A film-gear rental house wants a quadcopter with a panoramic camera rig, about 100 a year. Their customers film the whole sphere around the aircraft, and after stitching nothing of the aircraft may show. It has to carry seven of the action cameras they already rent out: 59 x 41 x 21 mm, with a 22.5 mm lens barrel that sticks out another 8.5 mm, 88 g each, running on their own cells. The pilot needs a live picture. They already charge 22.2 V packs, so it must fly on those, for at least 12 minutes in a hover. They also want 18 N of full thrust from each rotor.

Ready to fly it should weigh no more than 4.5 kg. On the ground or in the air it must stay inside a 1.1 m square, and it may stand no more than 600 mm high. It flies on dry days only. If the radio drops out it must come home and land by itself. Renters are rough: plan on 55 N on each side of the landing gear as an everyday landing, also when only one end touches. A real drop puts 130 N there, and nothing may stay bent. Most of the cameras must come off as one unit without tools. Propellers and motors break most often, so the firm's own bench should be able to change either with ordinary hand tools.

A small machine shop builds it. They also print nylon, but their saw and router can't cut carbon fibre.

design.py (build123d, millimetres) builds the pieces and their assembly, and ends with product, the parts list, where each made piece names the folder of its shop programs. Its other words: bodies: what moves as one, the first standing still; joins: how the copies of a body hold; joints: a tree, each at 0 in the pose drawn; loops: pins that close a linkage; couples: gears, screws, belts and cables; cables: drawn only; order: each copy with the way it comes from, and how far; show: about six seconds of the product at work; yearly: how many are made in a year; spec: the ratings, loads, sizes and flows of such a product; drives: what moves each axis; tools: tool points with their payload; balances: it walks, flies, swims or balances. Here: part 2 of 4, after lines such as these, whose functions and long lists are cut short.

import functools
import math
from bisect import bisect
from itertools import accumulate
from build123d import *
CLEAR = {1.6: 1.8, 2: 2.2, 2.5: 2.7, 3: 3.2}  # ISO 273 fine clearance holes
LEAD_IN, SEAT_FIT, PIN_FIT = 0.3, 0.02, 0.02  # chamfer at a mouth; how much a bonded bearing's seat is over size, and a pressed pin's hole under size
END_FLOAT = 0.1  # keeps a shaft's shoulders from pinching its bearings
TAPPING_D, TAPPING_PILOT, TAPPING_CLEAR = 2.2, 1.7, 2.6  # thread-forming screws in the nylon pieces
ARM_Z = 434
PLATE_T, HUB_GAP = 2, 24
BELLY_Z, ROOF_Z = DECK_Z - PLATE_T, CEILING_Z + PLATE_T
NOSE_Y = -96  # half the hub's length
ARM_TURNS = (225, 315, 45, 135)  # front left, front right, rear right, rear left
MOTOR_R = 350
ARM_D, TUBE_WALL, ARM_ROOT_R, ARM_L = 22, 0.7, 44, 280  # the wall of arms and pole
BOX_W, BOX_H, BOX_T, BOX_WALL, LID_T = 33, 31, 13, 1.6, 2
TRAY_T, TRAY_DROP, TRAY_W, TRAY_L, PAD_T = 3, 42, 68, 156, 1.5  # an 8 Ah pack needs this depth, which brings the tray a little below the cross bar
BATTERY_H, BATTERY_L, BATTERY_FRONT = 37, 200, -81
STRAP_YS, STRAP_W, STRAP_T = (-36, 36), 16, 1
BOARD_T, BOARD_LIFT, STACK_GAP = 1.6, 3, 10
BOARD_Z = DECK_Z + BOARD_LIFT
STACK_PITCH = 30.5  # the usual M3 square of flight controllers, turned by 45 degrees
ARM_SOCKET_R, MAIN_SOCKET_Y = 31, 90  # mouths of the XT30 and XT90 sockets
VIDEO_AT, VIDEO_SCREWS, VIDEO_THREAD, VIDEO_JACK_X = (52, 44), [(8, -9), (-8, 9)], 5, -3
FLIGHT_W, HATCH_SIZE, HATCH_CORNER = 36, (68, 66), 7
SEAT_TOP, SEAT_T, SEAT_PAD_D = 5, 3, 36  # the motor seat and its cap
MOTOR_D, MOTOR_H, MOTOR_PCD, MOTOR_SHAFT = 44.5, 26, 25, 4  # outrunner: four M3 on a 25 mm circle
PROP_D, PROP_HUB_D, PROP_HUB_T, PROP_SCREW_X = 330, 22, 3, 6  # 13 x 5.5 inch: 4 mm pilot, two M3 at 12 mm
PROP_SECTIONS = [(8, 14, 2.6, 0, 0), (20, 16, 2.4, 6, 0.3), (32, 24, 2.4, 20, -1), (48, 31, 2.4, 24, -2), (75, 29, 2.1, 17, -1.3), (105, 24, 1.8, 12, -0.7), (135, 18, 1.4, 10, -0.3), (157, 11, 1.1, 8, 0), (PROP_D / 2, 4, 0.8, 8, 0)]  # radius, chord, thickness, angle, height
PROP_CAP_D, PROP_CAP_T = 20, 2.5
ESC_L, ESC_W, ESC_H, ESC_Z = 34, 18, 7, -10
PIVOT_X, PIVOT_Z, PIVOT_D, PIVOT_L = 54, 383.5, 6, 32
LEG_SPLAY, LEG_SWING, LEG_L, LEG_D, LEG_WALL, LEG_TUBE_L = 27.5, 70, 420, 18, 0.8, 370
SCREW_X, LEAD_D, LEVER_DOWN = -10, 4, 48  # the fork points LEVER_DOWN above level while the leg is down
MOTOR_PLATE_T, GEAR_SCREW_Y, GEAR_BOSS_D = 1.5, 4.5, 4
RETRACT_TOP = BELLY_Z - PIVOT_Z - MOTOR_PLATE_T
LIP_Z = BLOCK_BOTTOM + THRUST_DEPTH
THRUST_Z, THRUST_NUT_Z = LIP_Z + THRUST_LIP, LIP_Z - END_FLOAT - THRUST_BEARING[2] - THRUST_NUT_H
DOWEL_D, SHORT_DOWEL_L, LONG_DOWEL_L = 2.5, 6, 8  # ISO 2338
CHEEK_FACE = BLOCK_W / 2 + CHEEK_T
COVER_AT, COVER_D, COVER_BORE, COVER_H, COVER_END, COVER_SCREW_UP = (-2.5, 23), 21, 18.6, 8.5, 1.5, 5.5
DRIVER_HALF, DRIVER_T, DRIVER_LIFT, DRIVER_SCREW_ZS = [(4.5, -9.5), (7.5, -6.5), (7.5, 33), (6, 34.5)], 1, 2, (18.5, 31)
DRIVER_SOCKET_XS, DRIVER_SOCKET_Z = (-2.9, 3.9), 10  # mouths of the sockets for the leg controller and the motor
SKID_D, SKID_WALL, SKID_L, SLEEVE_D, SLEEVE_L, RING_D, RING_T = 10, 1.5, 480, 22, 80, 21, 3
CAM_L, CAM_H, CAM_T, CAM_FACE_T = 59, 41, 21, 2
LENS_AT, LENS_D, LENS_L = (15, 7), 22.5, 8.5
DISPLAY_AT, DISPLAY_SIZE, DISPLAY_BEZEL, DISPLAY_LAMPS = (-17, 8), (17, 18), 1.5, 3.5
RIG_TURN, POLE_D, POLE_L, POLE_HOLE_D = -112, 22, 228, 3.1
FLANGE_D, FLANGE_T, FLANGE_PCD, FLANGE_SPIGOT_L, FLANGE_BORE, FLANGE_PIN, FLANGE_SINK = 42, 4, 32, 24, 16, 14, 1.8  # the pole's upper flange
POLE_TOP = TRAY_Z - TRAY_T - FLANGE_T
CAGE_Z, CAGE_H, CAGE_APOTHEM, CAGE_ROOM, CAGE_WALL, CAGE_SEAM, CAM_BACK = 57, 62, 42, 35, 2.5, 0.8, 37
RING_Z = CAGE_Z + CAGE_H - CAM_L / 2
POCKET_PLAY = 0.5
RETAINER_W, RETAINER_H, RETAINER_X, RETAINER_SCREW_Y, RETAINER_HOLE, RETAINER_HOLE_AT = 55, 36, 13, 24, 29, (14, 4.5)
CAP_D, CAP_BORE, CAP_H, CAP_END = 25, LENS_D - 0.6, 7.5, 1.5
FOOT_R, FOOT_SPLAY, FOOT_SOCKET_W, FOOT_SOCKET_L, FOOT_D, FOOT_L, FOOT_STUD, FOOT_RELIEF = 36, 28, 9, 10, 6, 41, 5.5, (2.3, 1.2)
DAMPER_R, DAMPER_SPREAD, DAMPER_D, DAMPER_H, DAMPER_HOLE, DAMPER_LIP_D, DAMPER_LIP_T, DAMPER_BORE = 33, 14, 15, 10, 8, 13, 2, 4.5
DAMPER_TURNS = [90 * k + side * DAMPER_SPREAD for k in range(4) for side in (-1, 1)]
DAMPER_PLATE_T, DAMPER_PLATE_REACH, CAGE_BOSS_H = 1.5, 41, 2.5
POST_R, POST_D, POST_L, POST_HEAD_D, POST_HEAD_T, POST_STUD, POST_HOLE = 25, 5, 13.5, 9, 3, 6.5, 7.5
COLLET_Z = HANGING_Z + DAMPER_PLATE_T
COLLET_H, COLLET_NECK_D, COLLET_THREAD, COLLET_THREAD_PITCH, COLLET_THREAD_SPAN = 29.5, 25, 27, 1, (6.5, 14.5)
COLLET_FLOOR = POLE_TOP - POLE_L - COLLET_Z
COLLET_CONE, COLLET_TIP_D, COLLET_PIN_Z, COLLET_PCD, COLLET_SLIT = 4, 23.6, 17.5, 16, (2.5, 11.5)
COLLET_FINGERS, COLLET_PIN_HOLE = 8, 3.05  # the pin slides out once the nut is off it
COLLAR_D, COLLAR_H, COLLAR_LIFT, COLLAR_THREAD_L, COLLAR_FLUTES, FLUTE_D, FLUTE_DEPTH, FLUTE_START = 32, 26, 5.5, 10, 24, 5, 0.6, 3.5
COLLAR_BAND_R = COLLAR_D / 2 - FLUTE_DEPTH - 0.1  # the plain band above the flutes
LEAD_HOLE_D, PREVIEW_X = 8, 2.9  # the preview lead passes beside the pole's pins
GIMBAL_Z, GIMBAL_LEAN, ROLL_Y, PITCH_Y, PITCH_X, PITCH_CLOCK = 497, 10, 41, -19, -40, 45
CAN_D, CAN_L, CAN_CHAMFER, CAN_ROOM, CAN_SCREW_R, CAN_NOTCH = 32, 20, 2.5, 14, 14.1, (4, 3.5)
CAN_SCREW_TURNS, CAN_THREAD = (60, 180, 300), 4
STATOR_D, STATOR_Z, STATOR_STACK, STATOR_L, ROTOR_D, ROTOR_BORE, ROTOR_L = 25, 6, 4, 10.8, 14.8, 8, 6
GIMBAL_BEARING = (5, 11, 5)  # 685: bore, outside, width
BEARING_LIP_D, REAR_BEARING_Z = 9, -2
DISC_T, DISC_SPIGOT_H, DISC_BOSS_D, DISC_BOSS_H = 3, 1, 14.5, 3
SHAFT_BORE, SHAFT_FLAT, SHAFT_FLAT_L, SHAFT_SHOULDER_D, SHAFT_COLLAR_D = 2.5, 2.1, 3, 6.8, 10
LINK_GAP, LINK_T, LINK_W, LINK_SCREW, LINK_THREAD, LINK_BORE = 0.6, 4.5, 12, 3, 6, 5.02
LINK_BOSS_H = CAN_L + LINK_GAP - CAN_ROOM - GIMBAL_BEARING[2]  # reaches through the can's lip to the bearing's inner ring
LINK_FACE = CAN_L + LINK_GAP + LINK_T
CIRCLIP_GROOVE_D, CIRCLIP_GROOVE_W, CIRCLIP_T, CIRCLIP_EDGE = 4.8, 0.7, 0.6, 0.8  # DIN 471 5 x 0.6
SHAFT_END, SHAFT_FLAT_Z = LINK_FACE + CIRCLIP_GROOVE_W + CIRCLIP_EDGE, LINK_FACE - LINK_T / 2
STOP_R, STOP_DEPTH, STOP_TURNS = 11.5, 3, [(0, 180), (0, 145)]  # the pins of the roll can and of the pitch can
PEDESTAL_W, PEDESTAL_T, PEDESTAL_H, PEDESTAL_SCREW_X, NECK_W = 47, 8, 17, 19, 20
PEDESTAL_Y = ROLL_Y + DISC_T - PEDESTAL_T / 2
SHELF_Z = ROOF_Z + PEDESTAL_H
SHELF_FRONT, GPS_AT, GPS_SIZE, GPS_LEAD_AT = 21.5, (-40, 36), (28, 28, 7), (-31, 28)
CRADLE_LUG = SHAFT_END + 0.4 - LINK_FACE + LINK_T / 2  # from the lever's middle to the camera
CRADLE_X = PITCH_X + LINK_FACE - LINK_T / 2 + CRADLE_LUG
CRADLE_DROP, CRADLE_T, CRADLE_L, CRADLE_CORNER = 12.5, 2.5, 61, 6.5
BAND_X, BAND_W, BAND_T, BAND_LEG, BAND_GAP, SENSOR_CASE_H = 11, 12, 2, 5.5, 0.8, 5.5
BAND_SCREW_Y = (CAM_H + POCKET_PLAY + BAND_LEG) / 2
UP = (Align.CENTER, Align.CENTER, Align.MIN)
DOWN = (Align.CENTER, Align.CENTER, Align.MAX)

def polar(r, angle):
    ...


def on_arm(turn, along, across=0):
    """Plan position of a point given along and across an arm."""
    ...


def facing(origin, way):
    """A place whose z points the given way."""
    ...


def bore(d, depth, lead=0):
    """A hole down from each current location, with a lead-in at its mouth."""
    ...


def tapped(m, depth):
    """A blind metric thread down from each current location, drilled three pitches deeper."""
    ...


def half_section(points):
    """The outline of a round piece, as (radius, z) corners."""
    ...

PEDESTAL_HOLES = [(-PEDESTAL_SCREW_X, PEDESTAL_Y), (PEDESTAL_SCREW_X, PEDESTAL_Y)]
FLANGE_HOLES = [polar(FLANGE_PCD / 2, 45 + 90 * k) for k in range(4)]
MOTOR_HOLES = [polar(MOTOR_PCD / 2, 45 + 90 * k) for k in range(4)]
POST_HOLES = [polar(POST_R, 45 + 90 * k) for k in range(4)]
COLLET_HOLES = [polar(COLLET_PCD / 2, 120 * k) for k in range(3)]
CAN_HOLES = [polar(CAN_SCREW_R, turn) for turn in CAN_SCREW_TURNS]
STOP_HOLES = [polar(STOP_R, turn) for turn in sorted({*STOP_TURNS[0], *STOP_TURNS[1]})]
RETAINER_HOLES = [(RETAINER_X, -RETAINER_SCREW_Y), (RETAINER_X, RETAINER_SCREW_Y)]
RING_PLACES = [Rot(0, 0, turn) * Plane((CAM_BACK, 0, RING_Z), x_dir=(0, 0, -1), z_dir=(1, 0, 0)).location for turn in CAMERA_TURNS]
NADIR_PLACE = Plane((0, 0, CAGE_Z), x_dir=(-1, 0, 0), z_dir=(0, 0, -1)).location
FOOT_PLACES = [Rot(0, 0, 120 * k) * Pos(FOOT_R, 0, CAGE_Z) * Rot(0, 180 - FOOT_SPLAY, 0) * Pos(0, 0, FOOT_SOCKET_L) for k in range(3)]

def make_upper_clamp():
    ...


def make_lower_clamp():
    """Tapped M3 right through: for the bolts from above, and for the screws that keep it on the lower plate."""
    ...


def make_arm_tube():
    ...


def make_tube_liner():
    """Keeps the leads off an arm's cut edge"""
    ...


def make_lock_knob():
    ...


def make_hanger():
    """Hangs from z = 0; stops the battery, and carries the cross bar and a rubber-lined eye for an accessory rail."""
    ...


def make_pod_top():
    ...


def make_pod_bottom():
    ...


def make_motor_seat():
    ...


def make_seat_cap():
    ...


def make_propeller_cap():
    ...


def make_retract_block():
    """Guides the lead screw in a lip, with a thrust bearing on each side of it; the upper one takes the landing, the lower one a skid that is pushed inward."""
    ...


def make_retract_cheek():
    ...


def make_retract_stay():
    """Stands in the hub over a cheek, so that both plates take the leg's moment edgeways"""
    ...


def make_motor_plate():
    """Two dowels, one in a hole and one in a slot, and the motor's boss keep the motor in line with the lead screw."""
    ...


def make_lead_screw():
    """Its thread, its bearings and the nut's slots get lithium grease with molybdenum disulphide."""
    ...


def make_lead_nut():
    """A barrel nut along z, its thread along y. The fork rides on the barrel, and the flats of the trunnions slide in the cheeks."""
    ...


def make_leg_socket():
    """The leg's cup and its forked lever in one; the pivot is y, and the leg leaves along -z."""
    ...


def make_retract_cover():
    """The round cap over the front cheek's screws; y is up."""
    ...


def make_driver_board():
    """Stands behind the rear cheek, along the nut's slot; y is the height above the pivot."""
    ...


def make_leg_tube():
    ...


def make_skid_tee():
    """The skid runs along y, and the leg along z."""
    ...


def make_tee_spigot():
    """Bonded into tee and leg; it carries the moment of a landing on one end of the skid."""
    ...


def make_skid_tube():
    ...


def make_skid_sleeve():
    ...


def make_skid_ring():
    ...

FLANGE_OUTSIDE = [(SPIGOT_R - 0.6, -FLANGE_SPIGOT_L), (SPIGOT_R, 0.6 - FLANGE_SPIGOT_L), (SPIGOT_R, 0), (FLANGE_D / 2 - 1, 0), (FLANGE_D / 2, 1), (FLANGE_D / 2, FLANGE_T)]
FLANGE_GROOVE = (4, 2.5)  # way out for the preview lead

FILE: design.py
def make_pole_flange():
    with BuildPart() as flange:
        revolve(half_section([(FLANGE_BORE / 2, -FLANGE_SPIGOT_L), *FLANGE_OUTSIDE, (FLANGE_BORE / 2, FLANGE_T)]), Axis.Z)
        with Locations(*FLANGE_HOLES):
            Hole(3 / 2)
        with Locations((0, 0, FLANGE_T)):
            Box(FLANGE_D, *FLANGE_GROOVE, align=(Align.MIN, Align.CENTER, Align.MAX), mode=Mode.SUBTRACT)
        with Locations(facing((0, 0, -FLANGE_PIN), (0, 1, 0))):
            Hole((3 - PIN_FIT) / 2)
    return flange.part


POLE_HOLES = (-FLANGE_PIN, COLLET_Z + COLLET_PIN_Z - POLE_TOP)
COLLET_PIN_TURN = 90 - RIG_TURN - 180
COLLET_SLIT_TURNS = [COLLET_PIN_TURN + (k + 0.5) * 360 / COLLET_FINGERS for k in range(COLLET_FINGERS // 2)]


def make_pole_tube():
    with BuildPart() as tube:
        with BuildSketch():
            Circle(POLE_D / 2)
            Circle(POLE_D / 2 - TUBE_WALL, mode=Mode.SUBTRACT)
        extrude(amount=-POLE_L)
        with Locations(*[facing((0, 0, z), (0, 1, 0)) for z in POLE_HOLES]):
            Hole(POLE_HOLE_D / 2)
    return tube.part


COLLET_OUTSIDE = [(COLLET_TIP_D / 2, COLLET_H), (COLLET_NECK_D / 2, COLLET_H - COLLET_CONE), (COLLET_NECK_D / 2, COLLET_THREAD_SPAN[1]), (COLLET_THREAD / 2, COLLET_THREAD_SPAN[1] - 1), (COLLET_THREAD / 2, COLLET_THREAD_SPAN[0] + 1), (COLLET_NECK_D / 2, COLLET_THREAD_SPAN[0]), (COLLET_NECK_D / 2, 0)]
COLLET_INSIDE = [(POLE_D / 2 + 0.05 + LEAD_IN, COLLET_H), (POLE_D / 2 + 0.05, COLLET_H - LEAD_IN), (POLE_D / 2 + 0.05, COLLET_FLOOR), (LEAD_HOLE_D / 2, COLLET_FLOOR)]


def make_pole_collet():
    """Cone and thread are greased. About 20 N closes a finger on the pole, and a hand's 2 N m on the nut gives each over 35 N even when dry."""
    with BuildPart() as collet:
        revolve(half_section([(LEAD_HOLE_D / 2, 0), *COLLET_INSIDE[::-1], *COLLET_OUTSIDE]), Axis.Z)
        for turn in COLLET_SLIT_TURNS:
            with Locations(Pos(0, 0, COLLET_H) * Rot(0, 0, turn)):
                Box(COLLET_THREAD, *COLLET_SLIT, align=DOWN, mode=Mode.SUBTRACT)
        with Locations(*[(x, y, COLLET_FLOOR) for x, y in COLLET_HOLES]):
            bore(3, COLLET_FLOOR)
        with Locations(facing((0, 0, COLLET_PIN_Z), (*polar(1, COLLET_PIN_TURN), 0))):
            Hole(COLLET_PIN_HOLE / 2)
    return collet.part


COLLAR_CONE_TOP = COLLET_H - COLLAR_LIFT
COLLAR_CORE_R = (COLLET_THREAD - COLLET_THREAD_PITCH) / 2
COLLAR_OUTSIDE = [(COLLAR_D / 2 - 1, 0), (COLLAR_D / 2, 1), (COLLAR_D / 2, COLLAR_H - FLUTE_START), (COLLAR_BAND_R, COLLAR_H - FLUTE_START + 0.7), (COLLAR_BAND_R, COLLAR_H - 1), (COLLAR_BAND_R - 1, COLLAR_H)]
COLLAR_INSIDE = [(COLLAR_CORE_R, COLLAR_CONE_TOP - COLLET_CONE - 0.5), (COLLET_NECK_D / 2, COLLAR_CONE_TOP - COLLET_CONE), (COLLET_TIP_D / 2, COLLAR_CONE_TOP), (POLE_D / 2 + 0.3, COLLAR_CONE_TOP + 1), (POLE_D / 2 + 0.3, COLLAR_H)]


def make_collar_nut():
    with BuildPart() as nut:
        revolve(half_section([*COLLAR_OUTSIDE, *COLLAR_INSIDE[::-1], (COLLAR_CORE_R, COLLAR_THREAD_L), (COLLET_THREAD / 2, COLLAR_THREAD_L), (COLLET_THREAD / 2, 0)]), Axis.Z)
        with BuildSketch(Plane.XY.offset(FLUTE_START)):
            with PolarLocations((COLLAR_D + FLUTE_D) / 2 - FLUTE_DEPTH, COLLAR_FLUTES):
                Circle(FLUTE_D / 2)
        extrude(amount=COLLAR_H, mode=Mode.SUBTRACT)
    return nut.part


def damper_plate_outline():
    with BuildSketch() as outline:
        Polygon(*[on_arm(90 * k, DAMPER_PLATE_REACH, across) for k in range(4) for across in (-15, 15)], align=None)
        fillet(outline.vertices(), 8)
        with Locations(*[polar(DAMPER_R, turn) for turn in DAMPER_TURNS]):
            Circle(DAMPER_HOLE / 2, mode=Mode.SUBTRACT)
    return outline.sketch


def make_upper_damper_plate():
    """Carries the rig in flight, and passes a landing on the rig's feet into the pole."""
    with BuildPart() as plate:
        extrude(damper_plate_outline(), amount=DAMPER_PLATE_T)
        Hole(LEAD_HOLE_D / 2)
        with Locations(*POST_HOLES):
            Hole(POST_HOLE / 2)
        with Locations(*COLLET_HOLES):
            Hole(CLEAR[3] / 2)
    return plate.part


def make_lower_damper_plate():
    with BuildPart() as plate:
        extrude(damper_plate_outline(), amount=DAMPER_PLATE_T)
        Hole(POST_R - 9)
        with Locations(*POST_HOLES):
            Hole(CLEAR[3] / 2)
    return plate.part


def make_damper():
    """A ball between two grooved lips, about its middle; 30 Shore A."""
    groove, end = DAMPER_H / 2 + DAMPER_PLATE_T, DAMPER_H / 2 + DAMPER_PLATE_T + DAMPER_LIP_T
    half = [(DAMPER_D / 2 - 2, DAMPER_H / 2), (DAMPER_HOLE / 2, DAMPER_H / 2), (DAMPER_HOLE / 2, groove), (DAMPER_LIP_D / 2, groove), (DAMPER_LIP_D / 2, end - 0.8), (DAMPER_LIP_D / 2 - 0.8, end), (DAMPER_BORE / 2, end)]
    with BuildPart() as damper:
        with BuildSketch(Plane.XZ):
            with BuildLine():
                Polyline(*half, *[(r, -z) for r, z in half[::-1]])
                ThreePointArc(half[0], (DAMPER_D / 2, 0), (half[0][0], -half[0][1]))
            make_face()
        revolve(axis=Axis.Z)
    return damper.part


POST_OUTSIDE = [(1.1, -POST_STUD), (1.5, 0.4 - POST_STUD), (1.5, 0), (POST_D / 2, 0), (POST_D / 2, POST_L), (POST_HEAD_D / 2, POST_L), (POST_HEAD_D / 2, POST_L + POST_HEAD_T)]
POST_SLOT = (1, 1.2)


def make_safety_post():
    """Clamps the lower damper plate to the cage; its head catches the upper plate if the dampers let go."""
    with BuildPart() as post:
        revolve(half_section([(0, -POST_STUD), *POST_OUTSIDE, (0, POST_L + POST_HEAD_T)]), Axis.Z)
        with Locations((0, 0, POST_L + POST_HEAD_T)):
            Box(POST_HEAD_D + 1, *POST_SLOT, align=DOWN, mode=Mode.SUBTRACT)
    return post.part


def make_camera_cage():
    """A hollow pentagon with a pocket in each side, at its height above the floor."""
    top, depth = CAGE_Z + CAGE_H, CAGE_APOTHEM - CAM_BACK
    with BuildPart() as cage:
        with BuildSketch(Plane.XY.offset(CAGE_Z)) as plan:
            RegularPolygon(CAGE_APOTHEM, 5, major_radius=False)
            chamfer(plan.vertices(), 2)
        extrude(amount=CAGE_H)
        with BuildSketch(Plane.XY.offset(RING_Z - RETAINER_X + RETAINER_H / 2)):  # the seam round the posts, level with the retainers' tops
            RegularPolygon(CAGE_APOTHEM + 1, 5, major_radius=False)
            add(offset(plan.sketch_local, -CAGE_SEAM, kind=Kind.INTERSECTION, mode=Mode.PRIVATE), mode=Mode.SUBTRACT)
        extrude(amount=-CAGE_SEAM, mode=Mode.SUBTRACT)
        with Locations(*[place * Pos(0, 0, -FOOT_SOCKET_L - 3) for place in FOOT_PLACES]):
            Box(FOOT_SOCKET_W, FOOT_SOCKET_W, FOOT_SOCKET_L + 3, align=UP)
        with BuildSketch(Plane.XY.offset(CAGE_Z + CAGE_WALL)):
            RegularPolygon(CAGE_ROOM, 5, major_radius=False)
        extrude(amount=CAGE_H - 2 * CAGE_WALL, mode=Mode.SUBTRACT)
        with Locations(*[(x, y, top - 6) for x, y in POST_HOLES]):
            Cylinder(4.5, 6 + CAGE_BOSS_H, align=UP)
        with Locations(*[NADIR_PLACE * Pos(x, y, 0) for x, y in RETAINER_HOLES]):
            Cylinder(3.2, depth, align=UP)
        with Locations(*[NADIR_PLACE * Pos(way * (CAM_L + POCKET_PLAY + 2) / 2, y, 0) for way in (-1, 1) for y in (-12, 12)]):
            Box(2, 8, 2, align=UP)  # lugs at the ends of the downward camera
        Hole(POST_R - 9)
        with Locations(*[place * Pos(-0.5, 0, 0) for place in RING_PLACES]):
            Box(CAM_L + 1, CAM_H + POCKET_PLAY, 2 * depth, align=UP, mode=Mode.SUBTRACT)
            Box(CAM_L - 16, CAM_H - 13, 2 * depth, mode=Mode.SUBTRACT)  # vent behind each camera
        with Locations(*[place * Pos(x, y, depth) for place in (*RING_PLACES, NADIR_PLACE) for x, y in RETAINER_HOLES]):
            bore(3, 5)  # M2 heat-set inserts
        with Locations(*[place * Pos(-19, y, depth) for place in RING_PLACES for _, y in RETAINER_HOLES]):
            bore(3, 4)  # empty holes beside each camera
        with Locations(*[(x, y, top + CAGE_BOSS_H) for x, y in POST_HOLES]):
            bore(4, 6 + CAGE_BOSS_H)  # M3 heat-set inserts
        with Locations(*FOOT_PLACES):
            bore(4, 7)
    return cage.part


def make_retainer():
    """Lies on a camera's face, in the camera's coordinates."""
    with BuildPart() as retainer:
        with BuildSketch():
            with Locations((RETAINER_X, 0)):
                RectangleRounded(RETAINER_H, RETAINER_W, 7)
        extrude(amount=PLATE_T)
        with Locations(RETAINER_HOLE_AT):
            Hole(RETAINER_HOLE / 2)
        with Locations(*RETAINER_HOLES):
            Hole(CLEAR[2] / 2)
    return retainer.part


CAP_OUTSIDE = [(CAP_D / 2, CAP_END - CAP_H), (CAP_D / 2, CAP_END - 0.8), (CAP_D / 2 - 0.8, CAP_END)]
CAP_INSIDE = [(CAP_BORE / 2 + LEAD_IN, CAP_END - CAP_H), (CAP_BORE / 2, CAP_END - CAP_H + LEAD_IN), (CAP_BORE / 2, 0)]


def make_lens_cap():
    """Rubber of 60 Shore A, stretched by 0.6 mm over the lens; about 10 N pulls it off before a flight."""
    with BuildPart() as cap:
        revolve(half_section([(0, 0), *CAP_INSIDE[::-1], *CAP_OUTSIDE, (0, CAP_END)]), Axis.Z)
    return cap.part


FOOT_OUTSIDE = [(1.1, -FOOT_STUD), (1.5, 0.4 - FOOT_STUD), (1.5, 0), (FOOT_D / 2, 0), (FOOT_D / 2, FOOT_L)]


def make_foot_rod():
    with BuildPart() as rod:
        revolve(half_section([(0, -FOOT_STUD), *FOOT_OUTSIDE, (0, FOOT_L)]), Axis.Z)
        with BuildSketch():
            Circle(FOOT_D / 2)
            Circle(FOOT_RELIEF[0] / 2, mode=Mode.SUBTRACT)
        extrude(amount=-FOOT_RELIEF[1], mode=Mode.SUBTRACT)
    return rod.part


# ---------------------------------------------------------------- Gimbal

CAN_OUTSIDE = [(CAN_D / 2, 0), (CAN_D / 2, CAN_L - CAN_CHAMFER), (CAN_D / 2 - CAN_CHAMFER, CAN_L)]
CAN_BORE_R, CAN_STEP_R, CAN_SEAT_R = STATOR_D / 2 + 0.025, STATOR_D / 2 - 0.8, (GIMBAL_BEARING[1] + SEAT_FIT) / 2
CAN_INSIDE = [(CAN_BORE_R + LEAD_IN, 0), (CAN_BORE_R, LEAD_IN), (CAN_BORE_R, STATOR_Z + STATOR_STACK), (CAN_STEP_R, STATOR_Z + STATOR_STACK), (CAN_STEP_R, CAN_ROOM), (CAN_SEAT_R + LEAD_IN, CAN_ROOM), (CAN_SEAT_R, CAN_ROOM + LEAD_IN), (CAN_SEAT_R, CAN_ROOM + GIMBAL_BEARING[2]), (BEARING_LIP_D / 2, CAN_ROOM + GIMBAL_BEARING[2]), (BEARING_LIP_D / 2, CAN_L)]


def make_gimbal_can():
    with BuildPart() as can:
        revolve(half_section([*CAN_OUTSIDE, *CAN_INSIDE[::-1]]), Axis.Z)
        with Locations(*[facing((x, y, 0), (0, 0, -1)) for x, y in CAN_HOLES]):
            tapped(2, CAN_THREAD)
        with Locations((CAN_D / 2, 0, 0)):
            Box(10, *CAN_NOTCH, align=UP, mode=Mode.SUBTRACT)  # the stator's lead
        with Locations(*[(x, y, CAN_L) for x, y in STOP_HOLES]):
            bore(DOWEL_D - PIN_FIT, STOP_DEPTH + 1)
    return can.part


ROTOR_Z = STATOR_Z + (STATOR_STACK - ROTOR_L) / 2
JOURNAL_R, SHAFT_START, SHAFT_SHOULDER_Z = (GIMBAL_BEARING[0] + 0.003) / 2, REAR_BEARING_Z, REAR_BEARING_Z + GIMBAL_BEARING[2] + END_FLOAT  # journals 5 k5
SHAFT_REAR = [(JOURNAL_R - LEAD_IN, SHAFT_START), (JOURNAL_R, SHAFT_START + LEAD_IN), (JOURNAL_R, SHAFT_SHOULDER_Z), (SHAFT_SHOULDER_D / 2, SHAFT_SHOULDER_Z), (SHAFT_SHOULDER_D / 2, SHAFT_SHOULDER_Z + 0.6), (ROTOR_BORE / 2 - 0.015, SHAFT_SHOULDER_Z + 1.2), (ROTOR_BORE / 2 - 0.015, ROTOR_Z + ROTOR_L), (SHAFT_COLLAR_D / 2, ROTOR_Z + ROTOR_L)]
SHAFT_FRONT = [(JOURNAL_R - LEAD_IN, SHAFT_END), (JOURNAL_R, SHAFT_END - LEAD_IN), (JOURNAL_R, CAN_ROOM), (SHAFT_SHOULDER_D / 2, CAN_ROOM), (SHAFT_SHOULDER_D / 2, CAN_ROOM - 1.5), (SHAFT_COLLAR_D / 2, CAN_ROOM - 1.5)]


def make_gimbal_shaft():
    with BuildPart() as shaft:
        revolve(half_section([(SHAFT_BORE / 2, SHAFT_START), *SHAFT_REAR, *SHAFT_FRONT[::-1], (SHAFT_BORE / 2, SHAFT_END)]), Axis.Z)
        with BuildSketch(Plane.XY.offset(LINK_FACE)):
            Circle(SHAFT_COLLAR_D / 2)
            Circle(CIRCLIP_GROOVE_D / 2, mode=Mode.SUBTRACT)
        extrude(amount=CIRCLIP_GROOVE_W, mode=Mode.SUBTRACT)
        with Locations((SHAFT_FLAT, 0, SHAFT_FLAT_Z)):
            Box(2, 6, SHAFT_FLAT_L, align=(Align.MIN, Align.CENTER, Align.CENTER), mode=Mode.SUBTRACT)  # ends short of the groove, and so traps the set screw's tip
    return shaft.part


def can_seat(holes):
    """Spigot, bearing boss and screw holes for a can, on a link whose face is z = 0."""
    Cylinder(STATOR_D / 2, DISC_SPIGOT_H, align=UP)
    Cylinder(DISC_BOSS_D / 2, DISC_BOSS_H, align=UP)
    with Locations((0, 0, DISC_BOSS_H)):
        bore(2 * CAN_SEAT_R, DISC_BOSS_H - REAR_BEARING_Z, LEAD_IN)
    bore(BEARING_LIP_D, DISC_T)
    with Locations(*holes):
        bore(CLEAR[2], DISC_T)


POST_DROP = GIMBAL_Z - ROOF_Z

def make_gimbal_post():
    """Stands on the hub and closes the roll can; x points down, z forward."""
    with BuildPart() as post:
        with BuildSketch() as face:
            Circle(CAN_D / 2)
            Rectangle(POST_DROP - PEDESTAL_H, NECK_W, align=(Align.MIN, Align.CENTER))
            fillet(face.vertices().filter_by(lambda v: 0 < v.X < CAN_D / 2 - 0.1), 6)
        extrude(amount=-DISC_T)
        with Locations((POST_DROP, 0, -DISC_T)):
            Box(PEDESTAL_H, PEDESTAL_W, PEDESTAL_T, align=(Align.MAX, Align.CENTER, Align.MIN))
        fillet(post.edges().filter_by(Axis.Z).filter_by(lambda e: abs(e.center().X - POST_DROP + PEDESTAL_H) < 0.01 and abs(e.center().Y) < NECK_W / 2 + 1), 2.2)
        can_seat(CAN_HOLES)
        with Locations(*[facing((POST_DROP, x, ROLL_Y - y), (1, 0, 0)) for x, y in PEDESTAL_HOLES]):
            bore(3, PEDESTAL_H)
    return post.part


def make_gimbal_shelf():
    """Lies on the post's shoulders, and carries the gimbal's controller and the satellite module."""
    left, back = GPS_AT[0] - GPS_SIZE[0] / 2, PEDESTAL_Y + PEDESTAL_T / 2
    with BuildPart() as shelf:
        with BuildSketch() as plan:
            Polygon((left, SHELF_FRONT), (PEDESTAL_W / 2, SHELF_FRONT), (PEDESTAL_W / 2, back), (NECK_W / 2 + 2.5, back), (NECK_W / 2 + 2.5, ROLL_Y - 0.5), (-NECK_W / 2 - 2.5, ROLL_Y - 0.5), (-NECK_W / 2 - 2.5, back), (left, back), align=None)
            fillet(plan.vertices(), 1.6)
        extrude(amount=PLATE_T)
        with Locations(*PEDESTAL_HOLES):
            Hole(CLEAR[3] / 2)
        with Locations(GPS_LEAD_AT):
            Hole(6 / 2)
    return shelf.part


def output_link(length):
    """A bar that sits on a joint's shaft at the origin, between the bearing and a circlip, from z = 0 to LINK_T, and runs along -x to two M2 threads in its end."""
    with BuildPart() as link:
        with BuildSketch():
            Circle(LINK_W / 2)
            Rectangle(length, LINK_W, align=(Align.MAX, Align.CENTER))
        extrude(amount=LINK_T)
        Cylinder(SHAFT_SHOULDER_D / 2, LINK_BOSS_H, align=DOWN)
        with Locations(facing((0, 0, -LINK_BOSS_H), (0, 0, -1))):
            bore(LINK_BORE, LINK_BOSS_H + LINK_T, LEAD_IN)
        with Locations(facing((LINK_W / 2, 0, LINK_T / 2), (1, 0, 0))):
            bore(2.5, LINK_W / 2)  # set screw on the shaft's flat
        with Locations(*[facing((-length, y, LINK_T / 2), (-1, 0, 0)) for y in (-LINK_SCREW, LINK_SCREW)]):
            tapped(2, LINK_THREAD)
    return link.part


def make_roll_lever():
    return output_link(-PITCH_X)


def make_pitch_lever():
    return output_link(CRADLE_DROP)


BRACKET_L = ROLL_Y - CAN_L - LINK_GAP - PITCH_Y
BRACKET_CAN_HOLES = [polar(CAN_SCREW_R, turn + PITCH_CLOCK) for turn in CAN_SCREW_TURNS]
BRACKET_HOLES = [(BRACKET_L - LINK_T / 2, y) for y in (-LINK_SCREW, LINK_SCREW)]


def make_pitch_bracket():
    """Closes the pitch can, and reaches back along x to the roll lever."""
    with BuildPart() as bracket:
        with BuildSketch() as face:
            Circle(CAN_D / 2)
            Rectangle(BRACKET_L, LINK_W, align=(Align.MIN, Align.CENTER))
            fillet(face.vertices().filter_by(lambda v: 0 < v.X < CAN_D / 2 - 0.1), 6)
        extrude(amount=-DISC_T)
        can_seat(BRACKET_CAN_HOLES)
        with Locations(*BRACKET_HOLES):
            bore(CLEAR[2], DISC_T)
    return bracket.part


def make_camera_tray():
    """Its top is z = 0, and the camera's end lies at x = 0."""
    with BuildPart() as tray:
        with BuildSketch() as plan:
            Rectangle(CRADLE_L, CAM_H, align=(Align.MIN, Align.CENTER))
            chamfer(plan.vertices().group_by(Axis.X)[-1], CRADLE_CORNER)  # clears the hub at full roll
            Rectangle(CRADLE_LUG + LINK_T / 2 + 0.3, LINK_W, align=(Align.MAX, Align.CENTER))
            fillet(plan.vertices().filter_by(lambda v: abs(v.Y) > LINK_W), 3)
            with Locations((9.5, 0)):
                RectangleRounded(9, CAM_H - 12, 3, mode=Mode.SUBTRACT)  # windows
            with Locations((44, 0)):
                RectangleRounded(20, CAM_H - 12, 3, mode=Mode.SUBTRACT)
        extrude(amount=-CRADLE_T)
        with Locations((-CRADLE_LUG, -LINK_SCREW), (-CRADLE_LUG, LINK_SCREW)):
            bore(CLEAR[2], CRADLE_T)
    return tray.part


def make_camera_band():
    """Goes over the camera and down past the tray; z = 0 is the tray's top."""
    with BuildPart() as band:
        with BuildSketch(Plane.YZ) as section:
            with Locations((0, BAND_GAP - CRADLE_T)):
                Rectangle(2 * BAND_SCREW_Y + BAND_LEG, CRADLE_T - BAND_GAP + CAM_T + BAND_T, align=(Align.CENTER, Align.MIN))
            fillet(section.vertices().group_by(Axis.Y)[-1], 5)
            with Locations((0, CAM_T)):
                Rectangle(CAM_H + POCKET_PLAY, 2 * CAM_T, align=(Align.CENTER, Align.MAX), mode=Mode.SUBTRACT)
        extrude(amount=BAND_W / 2, both=True)
        with Locations(*[facing((0, way * BAND_SCREW_Y, BAND_GAP - CRADLE_T), (0, 0, -1)) for way in (-1, 1)]):
            bore(TAPPING_PILOT, 8.5, LEAD_IN)
    return band.part


SENSOR_SCREW_SEAT = 3


def make_sensor_case():
    """The band's lower jaw, under the tray at z = 0; it houses the inertial sensor."""
    with BuildPart() as case:
        with BuildSketch(Plane.XZ) as section:
            Rectangle(BAND_W + 2, SENSOR_CASE_H, align=(Align.CENTER, Align.MAX))
            fillet(section.vertices().group_by(Axis.Y)[0], 3)
        extrude(amount=BAND_SCREW_Y + BAND_LEG / 2 + 0.6, both=True)
        Box(BAND_W - 1.5, 24, SENSOR_CASE_H - BOX_WALL, align=DOWN, mode=Mode.SUBTRACT)
        Box(BAND_W, 4, 3, align=(Align.MIN, Align.CENTER, Align.MAX), mode=Mode.SUBTRACT)  # the sensor's lead
        with GridLocations(0, 2 * BAND_SCREW_Y, 1, 2):
            bore(TAPPING_CLEAR, SENSOR_CASE_H)
            with Locations((0, 0, -SENSOR_SCREW_SEAT)):
                bore(4.6, SENSOR_CASE_H)
    return case.part


# ---------------------------------------------------------------- Bought: fasteners and bearings

CAP_HEADS = {1.6: (3, 1.5), 2: (3.8, 1.5), 2.5: (4.5, 2), 3: (5.5, 2.5)}  # ISO 4762: head, key
BUTTON_HEADS = {2.5: (4.7, 1.4, 1.5), 3: (5.7, 1.65, 2)}  # ISO 7380: head, height, key


def shank(m, length):
    return [(0, -length), (0.38 * m, -length), (m / 2, 0.12 * m - length), (m / 2, 0)]


def socket_screw(points, top, key, depth):
    with BuildPart() as screw:
        revolve(half_section([*points, (0, top)]), Axis.Z)
        with BuildSketch(Plane.XY.offset(top)):
            RegularPolygon(key / 2, 6, major_radius=False)
        extrude(amount=-depth, mode=Mode.SUBTRACT)
    return screw.part


def make_cap_screw(m, length):
    head, key = CAP_HEADS[m]
    return socket_screw([*shank(m, length), (head / 2, 0), (head / 2, 0.9 * m), (head / 2 - 0.1 * m, m)], m, key, 0.55 * m)


def make_button_screw(m, length):
    head, high, key = BUTTON_HEADS[m]
    return socket_screw([*shank(m, length), (head / 2, 0), (head / 2, 0.15 * high), (0.44 * head, 0.45 * high), (0.25 * head, high)], high, key, 0.6 * high)


def make_countersunk_screw(length):
    return socket_screw([*shank(3, length)[:-1], (1.5, -1.86), (3.36, 0)], 0, 2, 1.3)


def make_set_screw(m, length):
    return socket_screw(shank(m, length), 0, 0.48 * m, 0.39 * length)


def make_pan_screw(m, length, head, high):
    with BuildPart() as screw:
        revolve(half_section([*shank(m, length), (head / 2, 0), (head / 2, high / 2), (0.32 * head, high), (0, high)]), Axis.Z)
        with Locations((0, 0, high)):
            with PolarLocations(0, 2, angular_range=180):
                Box(0.5 * head, 0.5, 0.6 * high, align=DOWN, mode=Mode.SUBTRACT)
    return screw.part


def make_nut(high, collar=0, m=3, flats=5.5):
    """With a collar it is a nylon-insert nut."""
    with BuildPart() as nut:
        with BuildSketch():
            RegularPolygon(flats / 2, 6, major_radius=False)
        extrude(amount=high)
        Cylinder(0.47 * flats, high + collar, align=UP)
        Hole(m / 2)
    return nut.part


def make_sleeve(outside, inside, length, align=UP):
    """Spacers, inserts and bearing rings."""
    with BuildPart() as sleeve:
        Cylinder(outside / 2, length, align=align)
        Hole(inside / 2)
    return sleeve.part


def make_pin(d, length, align=UP):
    with BuildPart() as pin:
        Cylinder(d / 2, length, align=align)
        chamfer(pin.edges().filter_by(GeomType.CIRCLE), d / 10)
    return pin.part


CIRCLIP_LUG, CIRCLIP_BACK, CIRCLIP_GAP = 2.5, 1.1, 0.8


def make_circlip():
    """As it sits in its groove, its lugs toward -x."""
    inner = CIRCLIP_GROOVE_D / 2
    with BuildPart() as clip:
        with BuildSketch():
            with Locations((0.2 * CIRCLIP_BACK, 0)):
                Circle(inner + 0.8 * CIRCLIP_BACK)
            Rectangle(inner + CIRCLIP_LUG, 4.2, align=(Align.MAX, Align.CENTER))
            Circle(inner + CIRCLIP_LUG, mode=Mode.INTERSECT)
            Circle(inner, mode=Mode.SUBTRACT)
            Rectangle(2 * CIRCLIP_GROOVE_D, CIRCLIP_GAP, align=(Align.MAX, Align.CENTER), mode=Mode.SUBTRACT)
            with Locations((-3.7, -1.25), (-3.7, 1.25)):
                Circle(0.5, mode=Mode.SUBTRACT)  # for the pliers
        extrude(amount=CIRCLIP_T)
    return clip.part


THRUST_WASHER_T = 1.4


def make_thrust_race(bore_d, outside, high, balls):
    """The housing washer, its back on z = 0, with the cage and the balls."""
    with BuildPart() as race:
        Cylinder(outside / 2, THRUST_WASHER_T, align=UP)
        with Locations((0, 0, high / 2)):
            Cylinder(outside / 2 - 0.1, 0.6)
            with PolarLocations((bore_d + outside) / 4, balls):
                Sphere(high / 2 - 1.2)
        Hole(bore_d / 2 + 0.1)
    return race.part


def make_thrust_washer(bore_d, outside, high):
    with BuildPart() as washer:
        with Locations((0, 0, high)):
            Cylinder(outside / 2 - 0.1, THRUST_WASHER_T, align=DOWN)
        Hole(bore_d / 2)
        with Locations((0, 0, high / 2)):
            Torus((bore_d + outside) / 4, high / 2 - 1.18, mode=Mode.SUBTRACT)
    return washer.part


def make_flanged_bush(inside, outside, length, flange, flange_t):
    with BuildPart() as bush:
        revolve(half_section([(inside / 2, flange_t - length), (outside / 2 - LEAD_IN, flange_t - length), (outside / 2, flange_t - length + 0.5), (outside / 2, 0), (flange / 2, 0), (flange / 2, flange_t), (inside / 2, flange_t)]), Axis.Z)
    return bush.part


# ---------------------------------------------------------------- Bought: motors and propellers

MOTOR_SLOTS, MOTOR_POLES, MOTOR_BASE_D, MOTOR_BASE_T, MOTOR_TUBE_D, MOTOR_STATOR_D = 18, 24, 40, 4, 12, 38  # the motor's inside
MOTOR_STACK_Z, MOTOR_STACK, MOTOR_BEARING_ZS, BELL_Z = 8, 10, (1.5, 16), 21.5
SMALL_BEARING = (4, 9, 4)  # 684: bore, outside, width
TOOTH_R, TOOTH_L, TOOTH_W = 14, 7, 1.4


def make_motor_base():
    with BuildPart() as base:
        with BuildSketch():
            Circle(MOTOR_BASE_D / 2)
            with Locations(*[polar(MOTOR_BASE_D / 2, turn) for turn in (90, 180, 270)]):
                Circle(7, mode=Mode.SUBTRACT)  # air inlets; the leads leave along x
        extrude(amount=MOTOR_BASE_T)
        Cylinder(MOTOR_TUBE_D / 2, MOTOR_BEARING_ZS[1] + SMALL_BEARING[2], align=UP)
        Hole(SMALL_BEARING[1] / 2)
        with Locations(*MOTOR_HOLES):
            Hole(3 / 2)
    return base.part


def make_motor_stator():
    with BuildPart() as stator:
        with BuildSketch(Plane.XY.offset(MOTOR_STACK_Z)):
            Circle(MOTOR_STATOR_D / 2)
            Circle(TOOTH_R + TOOTH_L / 2 + 0.4, mode=Mode.SUBTRACT)
            with PolarLocations(MOTOR_STATOR_D / 2, MOTOR_SLOTS, 180 / MOTOR_SLOTS):
                Rectangle(4, 1.4, mode=Mode.SUBTRACT)
            with PolarLocations(TOOTH_R, MOTOR_SLOTS):
                Rectangle(TOOTH_L + 2, TOOTH_W)
            Circle(TOOTH_R - TOOTH_L / 2 - 0.4)
            Circle(MOTOR_TUBE_D / 2, mode=Mode.SUBTRACT)
        extrude(amount=MOTOR_STACK)
    return stator.part


def make_motor_winding():
    with BuildPart() as winding:
        with Locations((0, 0, MOTOR_STACK_Z + MOTOR_STACK / 2)):
            with PolarLocations(TOOTH_R, MOTOR_SLOTS):
                Box(TOOTH_L, TOOTH_W + 2, MOTOR_STACK + 4)
                Box(TOOTH_L, TOOTH_W, MOTOR_STACK, mode=Mode.SUBTRACT)
        with BuildSketch(Plane.XY.offset(MOTOR_STACK_Z - 1)):
            Circle(TOOTH_R - TOOTH_L / 2 + 1.5)
            Circle(TOOTH_R - TOOTH_L / 2 - 1, mode=Mode.SUBTRACT)  # the wires from coil to coil
        extrude(amount=-1.5)
    return winding.part


def make_motor_can():
    """The steel ring with its magnets."""
    with BuildPart() as can:
        with BuildSketch(Plane.XY.offset(BELL_Z)):
            Circle(MOTOR_D / 2)
            Circle(MOTOR_D / 2 - 1.2, mode=Mode.SUBTRACT)
        extrude(amount=MOTOR_BASE_T + 1 - BELL_Z)
        with Locations((0, 0, MOTOR_STACK_Z)):
            with PolarLocations(MOTOR_STATOR_D / 2 + 0.3, MOTOR_POLES):
                Box(2, 4, MOTOR_STACK, align=(Align.MIN, Align.CENTER, Align.MIN))
    return can.part


def make_motor_bell():
    """The spoked top with the shaft and the propeller's seat."""
    shaft, low = MOTOR_SHAFT / 2, MOTOR_BEARING_ZS[0]
    with BuildPart() as bell:
        revolve(half_section([(0, 0.5), (3.2, 0.5), (3.2, low - 0.1), (shaft, low - 0.1), (shaft, BELL_Z - 1.4), (2.8, BELL_Z - 1.4), (2.8, BELL_Z), (MOTOR_D / 2, BELL_Z), (MOTOR_D / 2, MOTOR_H - 2), (MOTOR_D / 2 - 1.5, MOTOR_H - 1), (PROP_CAP_D / 2, MOTOR_H - 1), (PROP_CAP_D / 2, MOTOR_H), (shaft, MOTOR_H), (shaft, MOTOR_H + 4.6), (shaft - 0.4, MOTOR_H + 5), (0, MOTOR_H + 5)]), Axis.Z)
        with BuildSketch(Plane.XY.offset(BELL_Z)):
            with PolarLocations(15, 6, 30):
                RectangleRounded(8, 10, 2.5)
            with GridLocations(2 * PROP_SCREW_X, 0, 2, 1):
                Circle(3 / 2)
        extrude(amount=MOTOR_H, mode=Mode.SUBTRACT)
    return bell.part


def make_propeller(hand):
    """Two twisted blades; hand 1 turns anticlockwise seen from above."""
    sections = []
    for r, chord, thick, angle, rise in PROP_SECTIONS:
        upper = [(0.4, 0), (0.33, 0.5), (0.1, 0.75), (-0.25, 0.5), (-0.6, 0.1)]
        lower = [(-0.6, -0.1), (-0.25, -0.1), (0.1, -0.25), (0.33, -0.25), (0.4, 0)]
        (cos, sin) = polar(1, angle)
        top, under = ([Vector(r, hand * (u * chord * cos - v * thick * sin), PROP_HUB_T / 2 - 0.5 + rise + u * chord * sin + v * thick * cos) for u, v in half] for half in (upper, lower))
        sections.append(Wire([Edge.make_spline(top), Edge.make_line(top[-1], under[0]), Edge.make_spline(under)]))
    blade = Solid.make_loft(sections)
    with BuildPart() as propeller:
        Cylinder(PROP_HUB_D / 2, PROP_HUB_T, align=UP)
        with PolarLocations(0, 2):
            add(blade)
        Hole(MOTOR_SHAFT / 2 + 0.03)
        with GridLocations(2 * PROP_SCREW_X, 0, 2, 1):
            Hole(CLEAR[3] / 2)
    return propeller.part


GEAR_W, GEAR_H, GEARBOX_L, GEAR_MOTOR_L, GEAR_CAP_L, GEAR_SHAFT_L = 12, 10, 9, 29, 2.5, 10  # N30 gear motor


def make_gear_motor():
    with BuildPart() as motor:
        with Locations((0, 0, 0), (0, 0, 1.5 - GEARBOX_L)):
            Box(GEAR_W, GEAR_H, 1.5, align=DOWN)
        with Locations((4.9, -3.9, 0), (-4.9, 3.9, 0)):
            Cylinder(1, GEARBOX_L, align=DOWN)
        with Locations((-1.8, -1.8, 1 - GEARBOX_L)):
            Cylinder(2.9, 3, align=UP)  # the middle gears
        Cylinder(GEAR_BOSS_D / 2, 0.8, align=UP)
        Cylinder(1.53, 4, mode=Mode.SUBTRACT)
        with GridLocations(2 * GEAR_SCREW_Y, 0, 2, 1):
            bore(1.6, 1.5)
        with BuildSketch(Plane.XY.offset(-GEARBOX_L)):
            Circle(GEAR_W / 2)
            Rectangle(GEAR_W, GEAR_H, mode=Mode.INTERSECT)
        extrude(amount=GEARBOX_L - GEAR_MOTOR_L - GEAR_CAP_L)
        chamfer(motor.edges().group_by(Axis.Z)[0], 0.5)  # the cap over its terminals
    return motor.part


def make_gear_shaft():
    with BuildPart() as shaft:
        with BuildSketch(Plane.XY.offset(-4.5)):
            Circle(3.2)
            with PolarLocations(3.2, 22):
                Rectangle(0.8, 0.45)  # the last gear
        extrude(amount=2.8)
        Cylinder(1.5, 2, align=DOWN)
        Cylinder(1.5, GEAR_SHAFT_L, align=UP)
        with Locations((0, 1, 1)):
            Box(3, 3, GEAR_SHAFT_L, align=(Align.CENTER, Align.MIN, Align.MIN), mode=Mode.SUBTRACT)
    return shaft.part


def make_gimbal_stator():
    with BuildPart() as stator:
        with Locations((0, 0, STATOR_Z + STATOR_STACK / 2)):
            Cylinder(STATOR_D / 2, STATOR_STACK)
            Cylinder(STATOR_D / 2 - 1.3, STATOR_L)  # end windings
            Hole(ROTOR_D / 2 + 0.4)
            with PolarLocations(ROTOR_D / 2, 12):
                Box(5, 0.8, STATOR_L, mode=Mode.SUBTRACT)
    return stator.part


def make_gimbal_rotor():
    with BuildPart() as rotor:
        with BuildSketch(Plane.XY.offset(ROTOR_Z)):
            Circle(ROTOR_D / 2)
            with PolarLocations(ROTOR_D / 2, 14):
                Rectangle(2.4, 0.5, mode=Mode.SUBTRACT)  # between the magnets
            Circle(ROTOR_BORE / 2, mode=Mode.SUBTRACT)
        extrude(amount=ROTOR_L)
    return rotor.part


# ---------------------------------------------------------------- Bought: cameras and electronics

SHUTTER_PLACE = facing((DISPLAY_AT[0], CAM_H / 2, CAM_T / 2), (0, 1, 0))
LENS_FRONT = CAM_T + LENS_L


def make_camera_body():
    with BuildPart() as camera:
        with BuildSketch():
            RectangleRounded(CAM_L, CAM_H, 2)
        extrude(amount=CAM_T - CAM_FACE_T)
        with Locations((*LENS_AT, 0)):
            Cylinder(LENS_D / 2, LENS_FRONT, align=UP)
        with Locations((*LENS_AT, LENS_FRONT)):
            bore(LENS_D - 4, 2.5, 1)
        with Locations((*LENS_AT, LENS_FRONT - 12.1)):
            Sphere(12, arc_size1=45, align=None)  # front glass
        with Locations(SHUTTER_PLACE):
            bore(8, 1)
            with Locations((0, 0, -1)):
                bore(9.2, 0.8)  # holds the button's flange
        with Locations((CAM_L / 2, 0, 9)):
            Box(1, 26, 11, mode=Mode.SUBTRACT)  # the ports' recess
        with Locations(facing((4 - CAM_L / 2, CAM_H / 2, CAM_T - 5), (0, 1, 0))):
            bore(1.5, 0.6)  # microphone
    return camera.part


def make_camera_face():
    with BuildPart() as face:
        with BuildSketch(Plane.XY.offset(CAM_T)):
            RectangleRounded(CAM_L, CAM_H, 2)
            with Locations(LENS_AT):
                Circle(LENS_D / 2, mode=Mode.SUBTRACT)
            with Locations(DISPLAY_AT):
                RectangleRounded(*DISPLAY_SIZE, 1, mode=Mode.SUBTRACT)
        extrude(amount=-CAM_FACE_T)
        with Locations((DISPLAY_AT[0], -11, CAM_T)):
            bore(11, 0.6)
            Cylinder(4.8, 1.2)  # mode button
    return face.part


def make_camera_display():
    with BuildPart() as display:
        with BuildSketch(Plane.XY.offset(CAM_T - CAM_FACE_T)):
            with Locations(DISPLAY_AT):
                RectangleRounded(*DISPLAY_SIZE, 1)
        extrude(amount=CAM_FACE_T - 0.3)
        with Locations((DISPLAY_AT[0] + (DISPLAY_LAMPS - DISPLAY_BEZEL) / 2, DISPLAY_AT[1], CAM_T)):
            Box(DISPLAY_SIZE[0] - DISPLAY_LAMPS - DISPLAY_BEZEL, DISPLAY_SIZE[1] - 2 * DISPLAY_BEZEL, 0.7, align=DOWN, mode=Mode.SUBTRACT)  # the screen in its bezel
        with Locations((DISPLAY_AT[0] - (DISPLAY_SIZE[0] - DISPLAY_LAMPS) / 2, DISPLAY_AT[1], CAM_T)):
            with GridLocations(0, DISPLAY_SIZE[1] / 2 - DISPLAY_BEZEL, 1, 2):
                Box(1.2, 6, 0.7, align=DOWN, mode=Mode.SUBTRACT)  # two lamps
    return display.part


def make_camera_button():
    with BuildPart() as button:
        with Locations(SHUTTER_PLACE):
            Cylinder(3.5, 1, align=DOWN)
            with Locations((0, 0, -1)):
                Cylinder(4.5, 0.8, align=DOWN)
            bore(4, 0.4)
    return button.part


def make_case(length, width, high, edge, sockets=()):
    """A cased unit that stands on z = 0; sockets: (x, y, z, length, width, height) of its plug recesses."""
    with BuildPart() as case:
        Box(length, width, high, align=UP)
        fillet(case.edges().filter_by(Axis.Z), edge)
        chamfer(case.edges().group_by(Axis.Z)[-1], edge / 3)
        for x, y, z, *size in sockets:
            with Locations((x, y, z)):
                Box(*size, mode=Mode.SUBTRACT)
    return case.part


def make_battery():
    with BuildPart() as battery:
        Box(TRAY_W, BATTERY_L, BATTERY_H, align=(Align.CENTER, Align.MIN, Align.MIN))
        fillet(battery.edges(), 3)
    return battery.part


def make_battery_strap():
    """Round the battery and its tray; z = 0 is the tray's top."""
    with BuildPart() as strap:
        with BuildSketch(Plane.XZ):
            with Locations((0, (BATTERY_H + PAD_T - TRAY_T) / 2)):
                RectangleRounded(TRAY_W + 2 * STRAP_T, BATTERY_H + PAD_T + TRAY_T + 2 * STRAP_T, 1)
                Rectangle(TRAY_W, BATTERY_H + PAD_T + TRAY_T, mode=Mode.SUBTRACT)
        extrude(amount=STRAP_W / 2, both=True)
    return strap.part


XT30, XT90, MR30 = (10.2, 5.2, 13, 5, 6), (21, 10.5, 28, 11, 12), (13, 5.2, 13, 5, 5)  # width, height, socket length, depth of the plug in it, plug's grip
SH2, SH4 = (4, 2.9, 4.25, 3, 2), (6, 2.9, 4.25, 3, 2)  # JST SH, two and four ways


def keyed_outline(width, high, inset=0):
    """The section of a plug: one side is bevelled, so that it goes in one way only."""
    w, h, bevel = width / 2 - inset, high / 2 - inset, high / 3 - inset / 2
    with BuildSketch(Plane.YZ) as outline:
        with Locations((0, high / 2)):
            Polygon((-w, -h), (w - bevel, -h), (w, bevel - h), (w, h - bevel), (w - bevel, h), (-w, h), align=None)
    return outline.sketch


def make_socket(width, high, length, depth, grip):
    """Lies on a board, its mouth at x = 0."""
    with BuildPart() as socket:
        extrude(keyed_outline(width, high), amount=length, dir=(-1, 0, 0))
        add(plug_recess(width, high, length, depth, grip), mode=Mode.SUBTRACT)
    return socket.part


def make_plug(width, high, length, depth, grip):
    with BuildPart() as plug:
        extrude(keyed_outline(width, high), amount=grip, dir=(1, 0, 0))
        extrude(keyed_outline(width, high, min(0.7, high / 7) - 0.02), amount=depth, dir=(-1, 0, 0))
    return plug.part


def plug_recess(width, high, length, depth, grip):
    """The room for a plug in a unit's own socket."""
    with BuildPart() as room:
        extrude(keyed_outline(width, high, min(0.7, high / 7)), amount=depth, dir=(-1, 0, 0))
    return room.part


PHASE_SOCKET = Pos(ESC_L / 2, 0, (ESC_H - MR30[1]) / 2)


def make_speed_controller():
    case, recess = make_case(ESC_L, ESC_W, ESC_H, 1.5), plug_recess(*MR30)
    with BuildPart() as controller:
        add(case)
        with Locations(PHASE_SOCKET):
            add(recess, mode=Mode.SUBTRACT)
    return controller.part


FLIGHT_SOCKET_H = 4


def make_flight_controller():
    with BuildPart() as board:
        with BuildSketch():
            RectangleRounded(FLIGHT_W, FLIGHT_W, 3)
            with GridLocations(STACK_PITCH, STACK_PITCH, 2, 2):
                Circle(CLEAR[3] / 2, mode=Mode.SUBTRACT)
        extrude(amount=BOARD_T)
        with Locations((0, 0, BOARD_T)):
            Box(11, 11, 1.4, align=UP)  # processor
            with PolarLocations(9.5, 4):
                Box(3, 3, 1, align=UP)  # gyro, barometer, memory, regulator
            with PolarLocations(FLIGHT_W / 2, 4):
                Box(4.5, 21, FLIGHT_SOCKET_H, align=(Align.MAX, Align.CENTER, Align.MIN))  # rows of keyed sockets
    return board.part


VIDEO_SIZE, SMA_D, SMA_L, AERIAL_L = (22, 24, 8), 6.35, 6, 84


def make_video_transmitter():
    """Hangs from z = 0, its SMA jack downward."""
    with BuildPart() as unit:
        Box(*VIDEO_SIZE, align=DOWN)
        with Locations((0, 0, -VIDEO_SIZE[2])):
            with GridLocations(3, 17, 7, 2):
                Box(1.4, 7, 1.2, align=UP, mode=Mode.SUBTRACT)  # cooling fins
            with Locations((VIDEO_JACK_X, 0)):
                Cylinder(SMA_D / 2, SMA_L, align=DOWN)
        with Locations(*VIDEO_SCREWS):
            bore(2.5, VIDEO_THREAD)
    return unit.part


def make_video_aerial():
    with BuildPart() as aerial:
        with BuildSketch(Plane.XZ):
            with BuildLine():
                Polyline((0, -AERIAL_L), (0, -SMA_L), (SMA_D / 2, -SMA_L), (SMA_D / 2, -1), (4, -1), (4, -10), (2, -12), (2, -44), (1.2, -46), (1.2, 18 - AERIAL_L), (2.5, 13 - AERIAL_L), (12.5, 11.5 - AERIAL_L), (13, 9.5 - AERIAL_L))
                ThreePointArc((13, 9.5 - AERIAL_L), (8, 2.6 - AERIAL_L), (0, -AERIAL_L))
            make_face()
        revolve(axis=Axis.Z)
    return aerial.part


CONTROLLER_AT, CONTROLLER_SIZE = (0, 30), (26, 16, 7)
CONTROLLER_SOCKETS = [Pos(x * CONTROLLER_SIZE[0] / 2, y, 3) * Rot(0, 0, 90 - 90 * x) for x in (-1, 1) for y in (-3.5, 3.5)]  # pitch motor, roll motor, sensor, supply and command


def make_gimbal_controller():
    """Its sockets face left and right, clear of the roll can."""
    (length, width, high), recess = CONTROLLER_SIZE, plug_recess(*SH4)
    with BuildPart() as controller:
        Box(length, width, 2.5, align=UP)
        with GridLocations(9.5, 0, 3, 1):
            Box(length - 19, width - 2, high, align=UP)
        with Locations(*CONTROLLER_SOCKETS):
            add(recess, mode=Mode.SUBTRACT)
    return controller.part


# ---------------------------------------------------------------- Places

ARMS = [Rot(0, 0, turn) * Pos(0, 0, ARM_Z) for turn in ARM_TURNS]
PODS = [arm * Pos(MOTOR_R, 0, 0) for arm in ARMS]
MOTORS = [pod * Pos(0, 0, SEAT_TOP) for pod in PODS]
ROTORS = [Pos(motor.position) for motor in MOTORS]
SOCKETS = [Rot(0, 0, turn) * Pos(ARM_SOCKET_R, 0, BOARD_Z + BOARD_T) for turn in ARM_TURNS]
MAIN_SOCKET = Pos(0, MAIN_SOCKET_Y, BOARD_Z + BOARD_T) * Rot(0, 0, 90)
FLIGHT_Z = BOARD_Z + BOARD_T + STACK_GAP
NOSE = Plane((0, NOSE_Y - LID_T, ARM_Z), x_dir=(1, 0, 0), z_dir=(0, -1, 0)).location
RETRACTS = [Rot(0, 0, turn) * Pos(PIVOT_X, 0, PIVOT_Z) for turn in (0, 180)]  # right, left
FRONTS = (-1, 1)  # the way along each retract's own y that leads to the nose
GEARS = [at * Plane((SCREW_X, 0, RETRACT_TOP + MOTOR_PLATE_T), x_dir=(0, -1, 0), z_dir=(0, 0, -1)).location for at in RETRACTS]
LANDINGS = [at * Pos(SCREW_X, 0, THRUST_Z) for at in RETRACTS]
THRUSTS = [at * Pos(SCREW_X, 0, LIP_Z - END_FLOAT) * Rot(180, 0, 0) for at in RETRACTS]
BACKS = [at * Plane((SCREW_X, 0, 0), x_dir=(front, 0, 0), z_dir=(0, -front, 0)).location for at, front in zip(RETRACTS, FRONTS)]  # on the lead screw: y up, z to the rear
DRIVERS = [at * Pos(0, 0, CHEEK_FACE + DRIVER_LIFT) for at in BACKS]
LEG_SOCKETS, MOTOR_SOCKETS = ([at * Pos(x, DRIVER_SOCKET_Z, DRIVER_T) * Rot(0, 0, 90) for at in DRIVERS] for x in DRIVER_SOCKET_XS)
COVERS = [at * Plane((COVER_AT[0], front * CHEEK_FACE, COVER_AT[1]), x_dir=(-front, 0, 0), z_dir=(0, front, 0)).location for at, front in zip(RETRACTS, FRONTS)]
LEGS = [at * Rot(0, -LEG_SPLAY, 0) for at in RETRACTS]
SKIDS = [leg * Pos(0, 0, -LEG_L) for leg in LEGS]
SKID_ENDS = [facing((skid.position.X, way * SKID_L / 2, skid.position.Z), (0, -way, 0)) for way in (-1, 1) for skid in SKIDS]  # front, then rear
RIG = Rot(0, 0, RIG_TURN)
PREVIEW = Plane((PREVIEW_X - SH4[1] / 2, 0, COLLET_Z + COLLET_H), x_dir=(0, 0, 1), z_dir=(1, 0, 0)).location
CONTROLLER = Pos(*CONTROLLER_AT, SHELF_Z + PLATE_T)
ROLLED = Pos(0, 0, GIMBAL_Z) * Rot(0, -GIMBAL_LEAN, 0)
ROLL_CAN = Plane((0, ROLL_Y, GIMBAL_Z), x_dir=(0, 0, -1), z_dir=(0, -1, 0)).location
BRACKET = ROLLED * Plane((PITCH_X, PITCH_Y, 0), x_dir=(0, 1, 0), z_dir=(1, 0, 0)).location
CANS = [ROLL_CAN, BRACKET * Rot(0, 0, PITCH_CLOCK)]
SHAFTS = [ROLLED * Plane((0, ROLL_Y, 0), x_dir=(1, 0, 0), z_dir=(0, -1, 0)).location, BRACKET * Rot(0, 0, 90)]
LEVERS = [shaft * Pos(0, 0, CAN_L + LINK_GAP) for shaft in SHAFTS]
GIMBAL_BEARINGS = [can * Pos(0, 0, z) for can in CANS for z in (REAR_BEARING_Z, CAN_ROOM)]
CRADLE = ROLLED * Pos(CRADLE_X, PITCH_Y, -CRADLE_DROP)
BAND = CRADLE * Pos(BAND_X - CRADLE_X, 0, 0)
SENSOR_CASE = BAND * Pos(0, 0, -CRADLE_T)
LOW_CAMERAS = [RIG * place for place in (*RING_PLACES, NADIR_PLACE)]
CAMERAS = [*LOW_CAMERAS, CRADLE * Pos(CAM_L / 2, 0, 0)]
FLIP = Rot(180, 0, 0)

if __name__ == "__main__":
    lower_clamp, upper_clamp, arm_tube, liner, knob, hanger = make_lower_clamp(), make_upper_clamp(), make_arm_tube(), make_tube_liner(), make_lock_knob(), make_hanger()
    pod_top, pod_bottom, seat, seat_cap, propeller_cap = make_pod_top(), make_pod_bottom(), make_motor_seat(), make_seat_cap(), make_propeller_cap()
    block, cheek, motor_plate, lead_screw, lead_nut = make_retract_block(), make_retract_cheek(), make_motor_plate(), make_lead_screw(), make_lead_nut()
    stay, pivot, socket, cover, driver = make_retract_stay(), make_pin(PIVOT_D, PIVOT_L), make_leg_socket(), make_retract_cover(), make_driver_board()
    leg_tube, tee, spigot, skid_tube, sleeve, ring = make_leg_tube(), make_skid_tee(), make_tee_spigot(), make_skid_tube(), make_skid_sleeve(), make_skid_ring()
    damper, post, retainer, lens_cap, foot = make_damper(), make_safety_post(), make_retainer(), make_lens_cap(), make_foot_rod()

    can, shaft, stator, rotor = make_gimbal_can(), make_gimbal_shaft(), make_gimbal_stator(), make_gimbal_rotor()
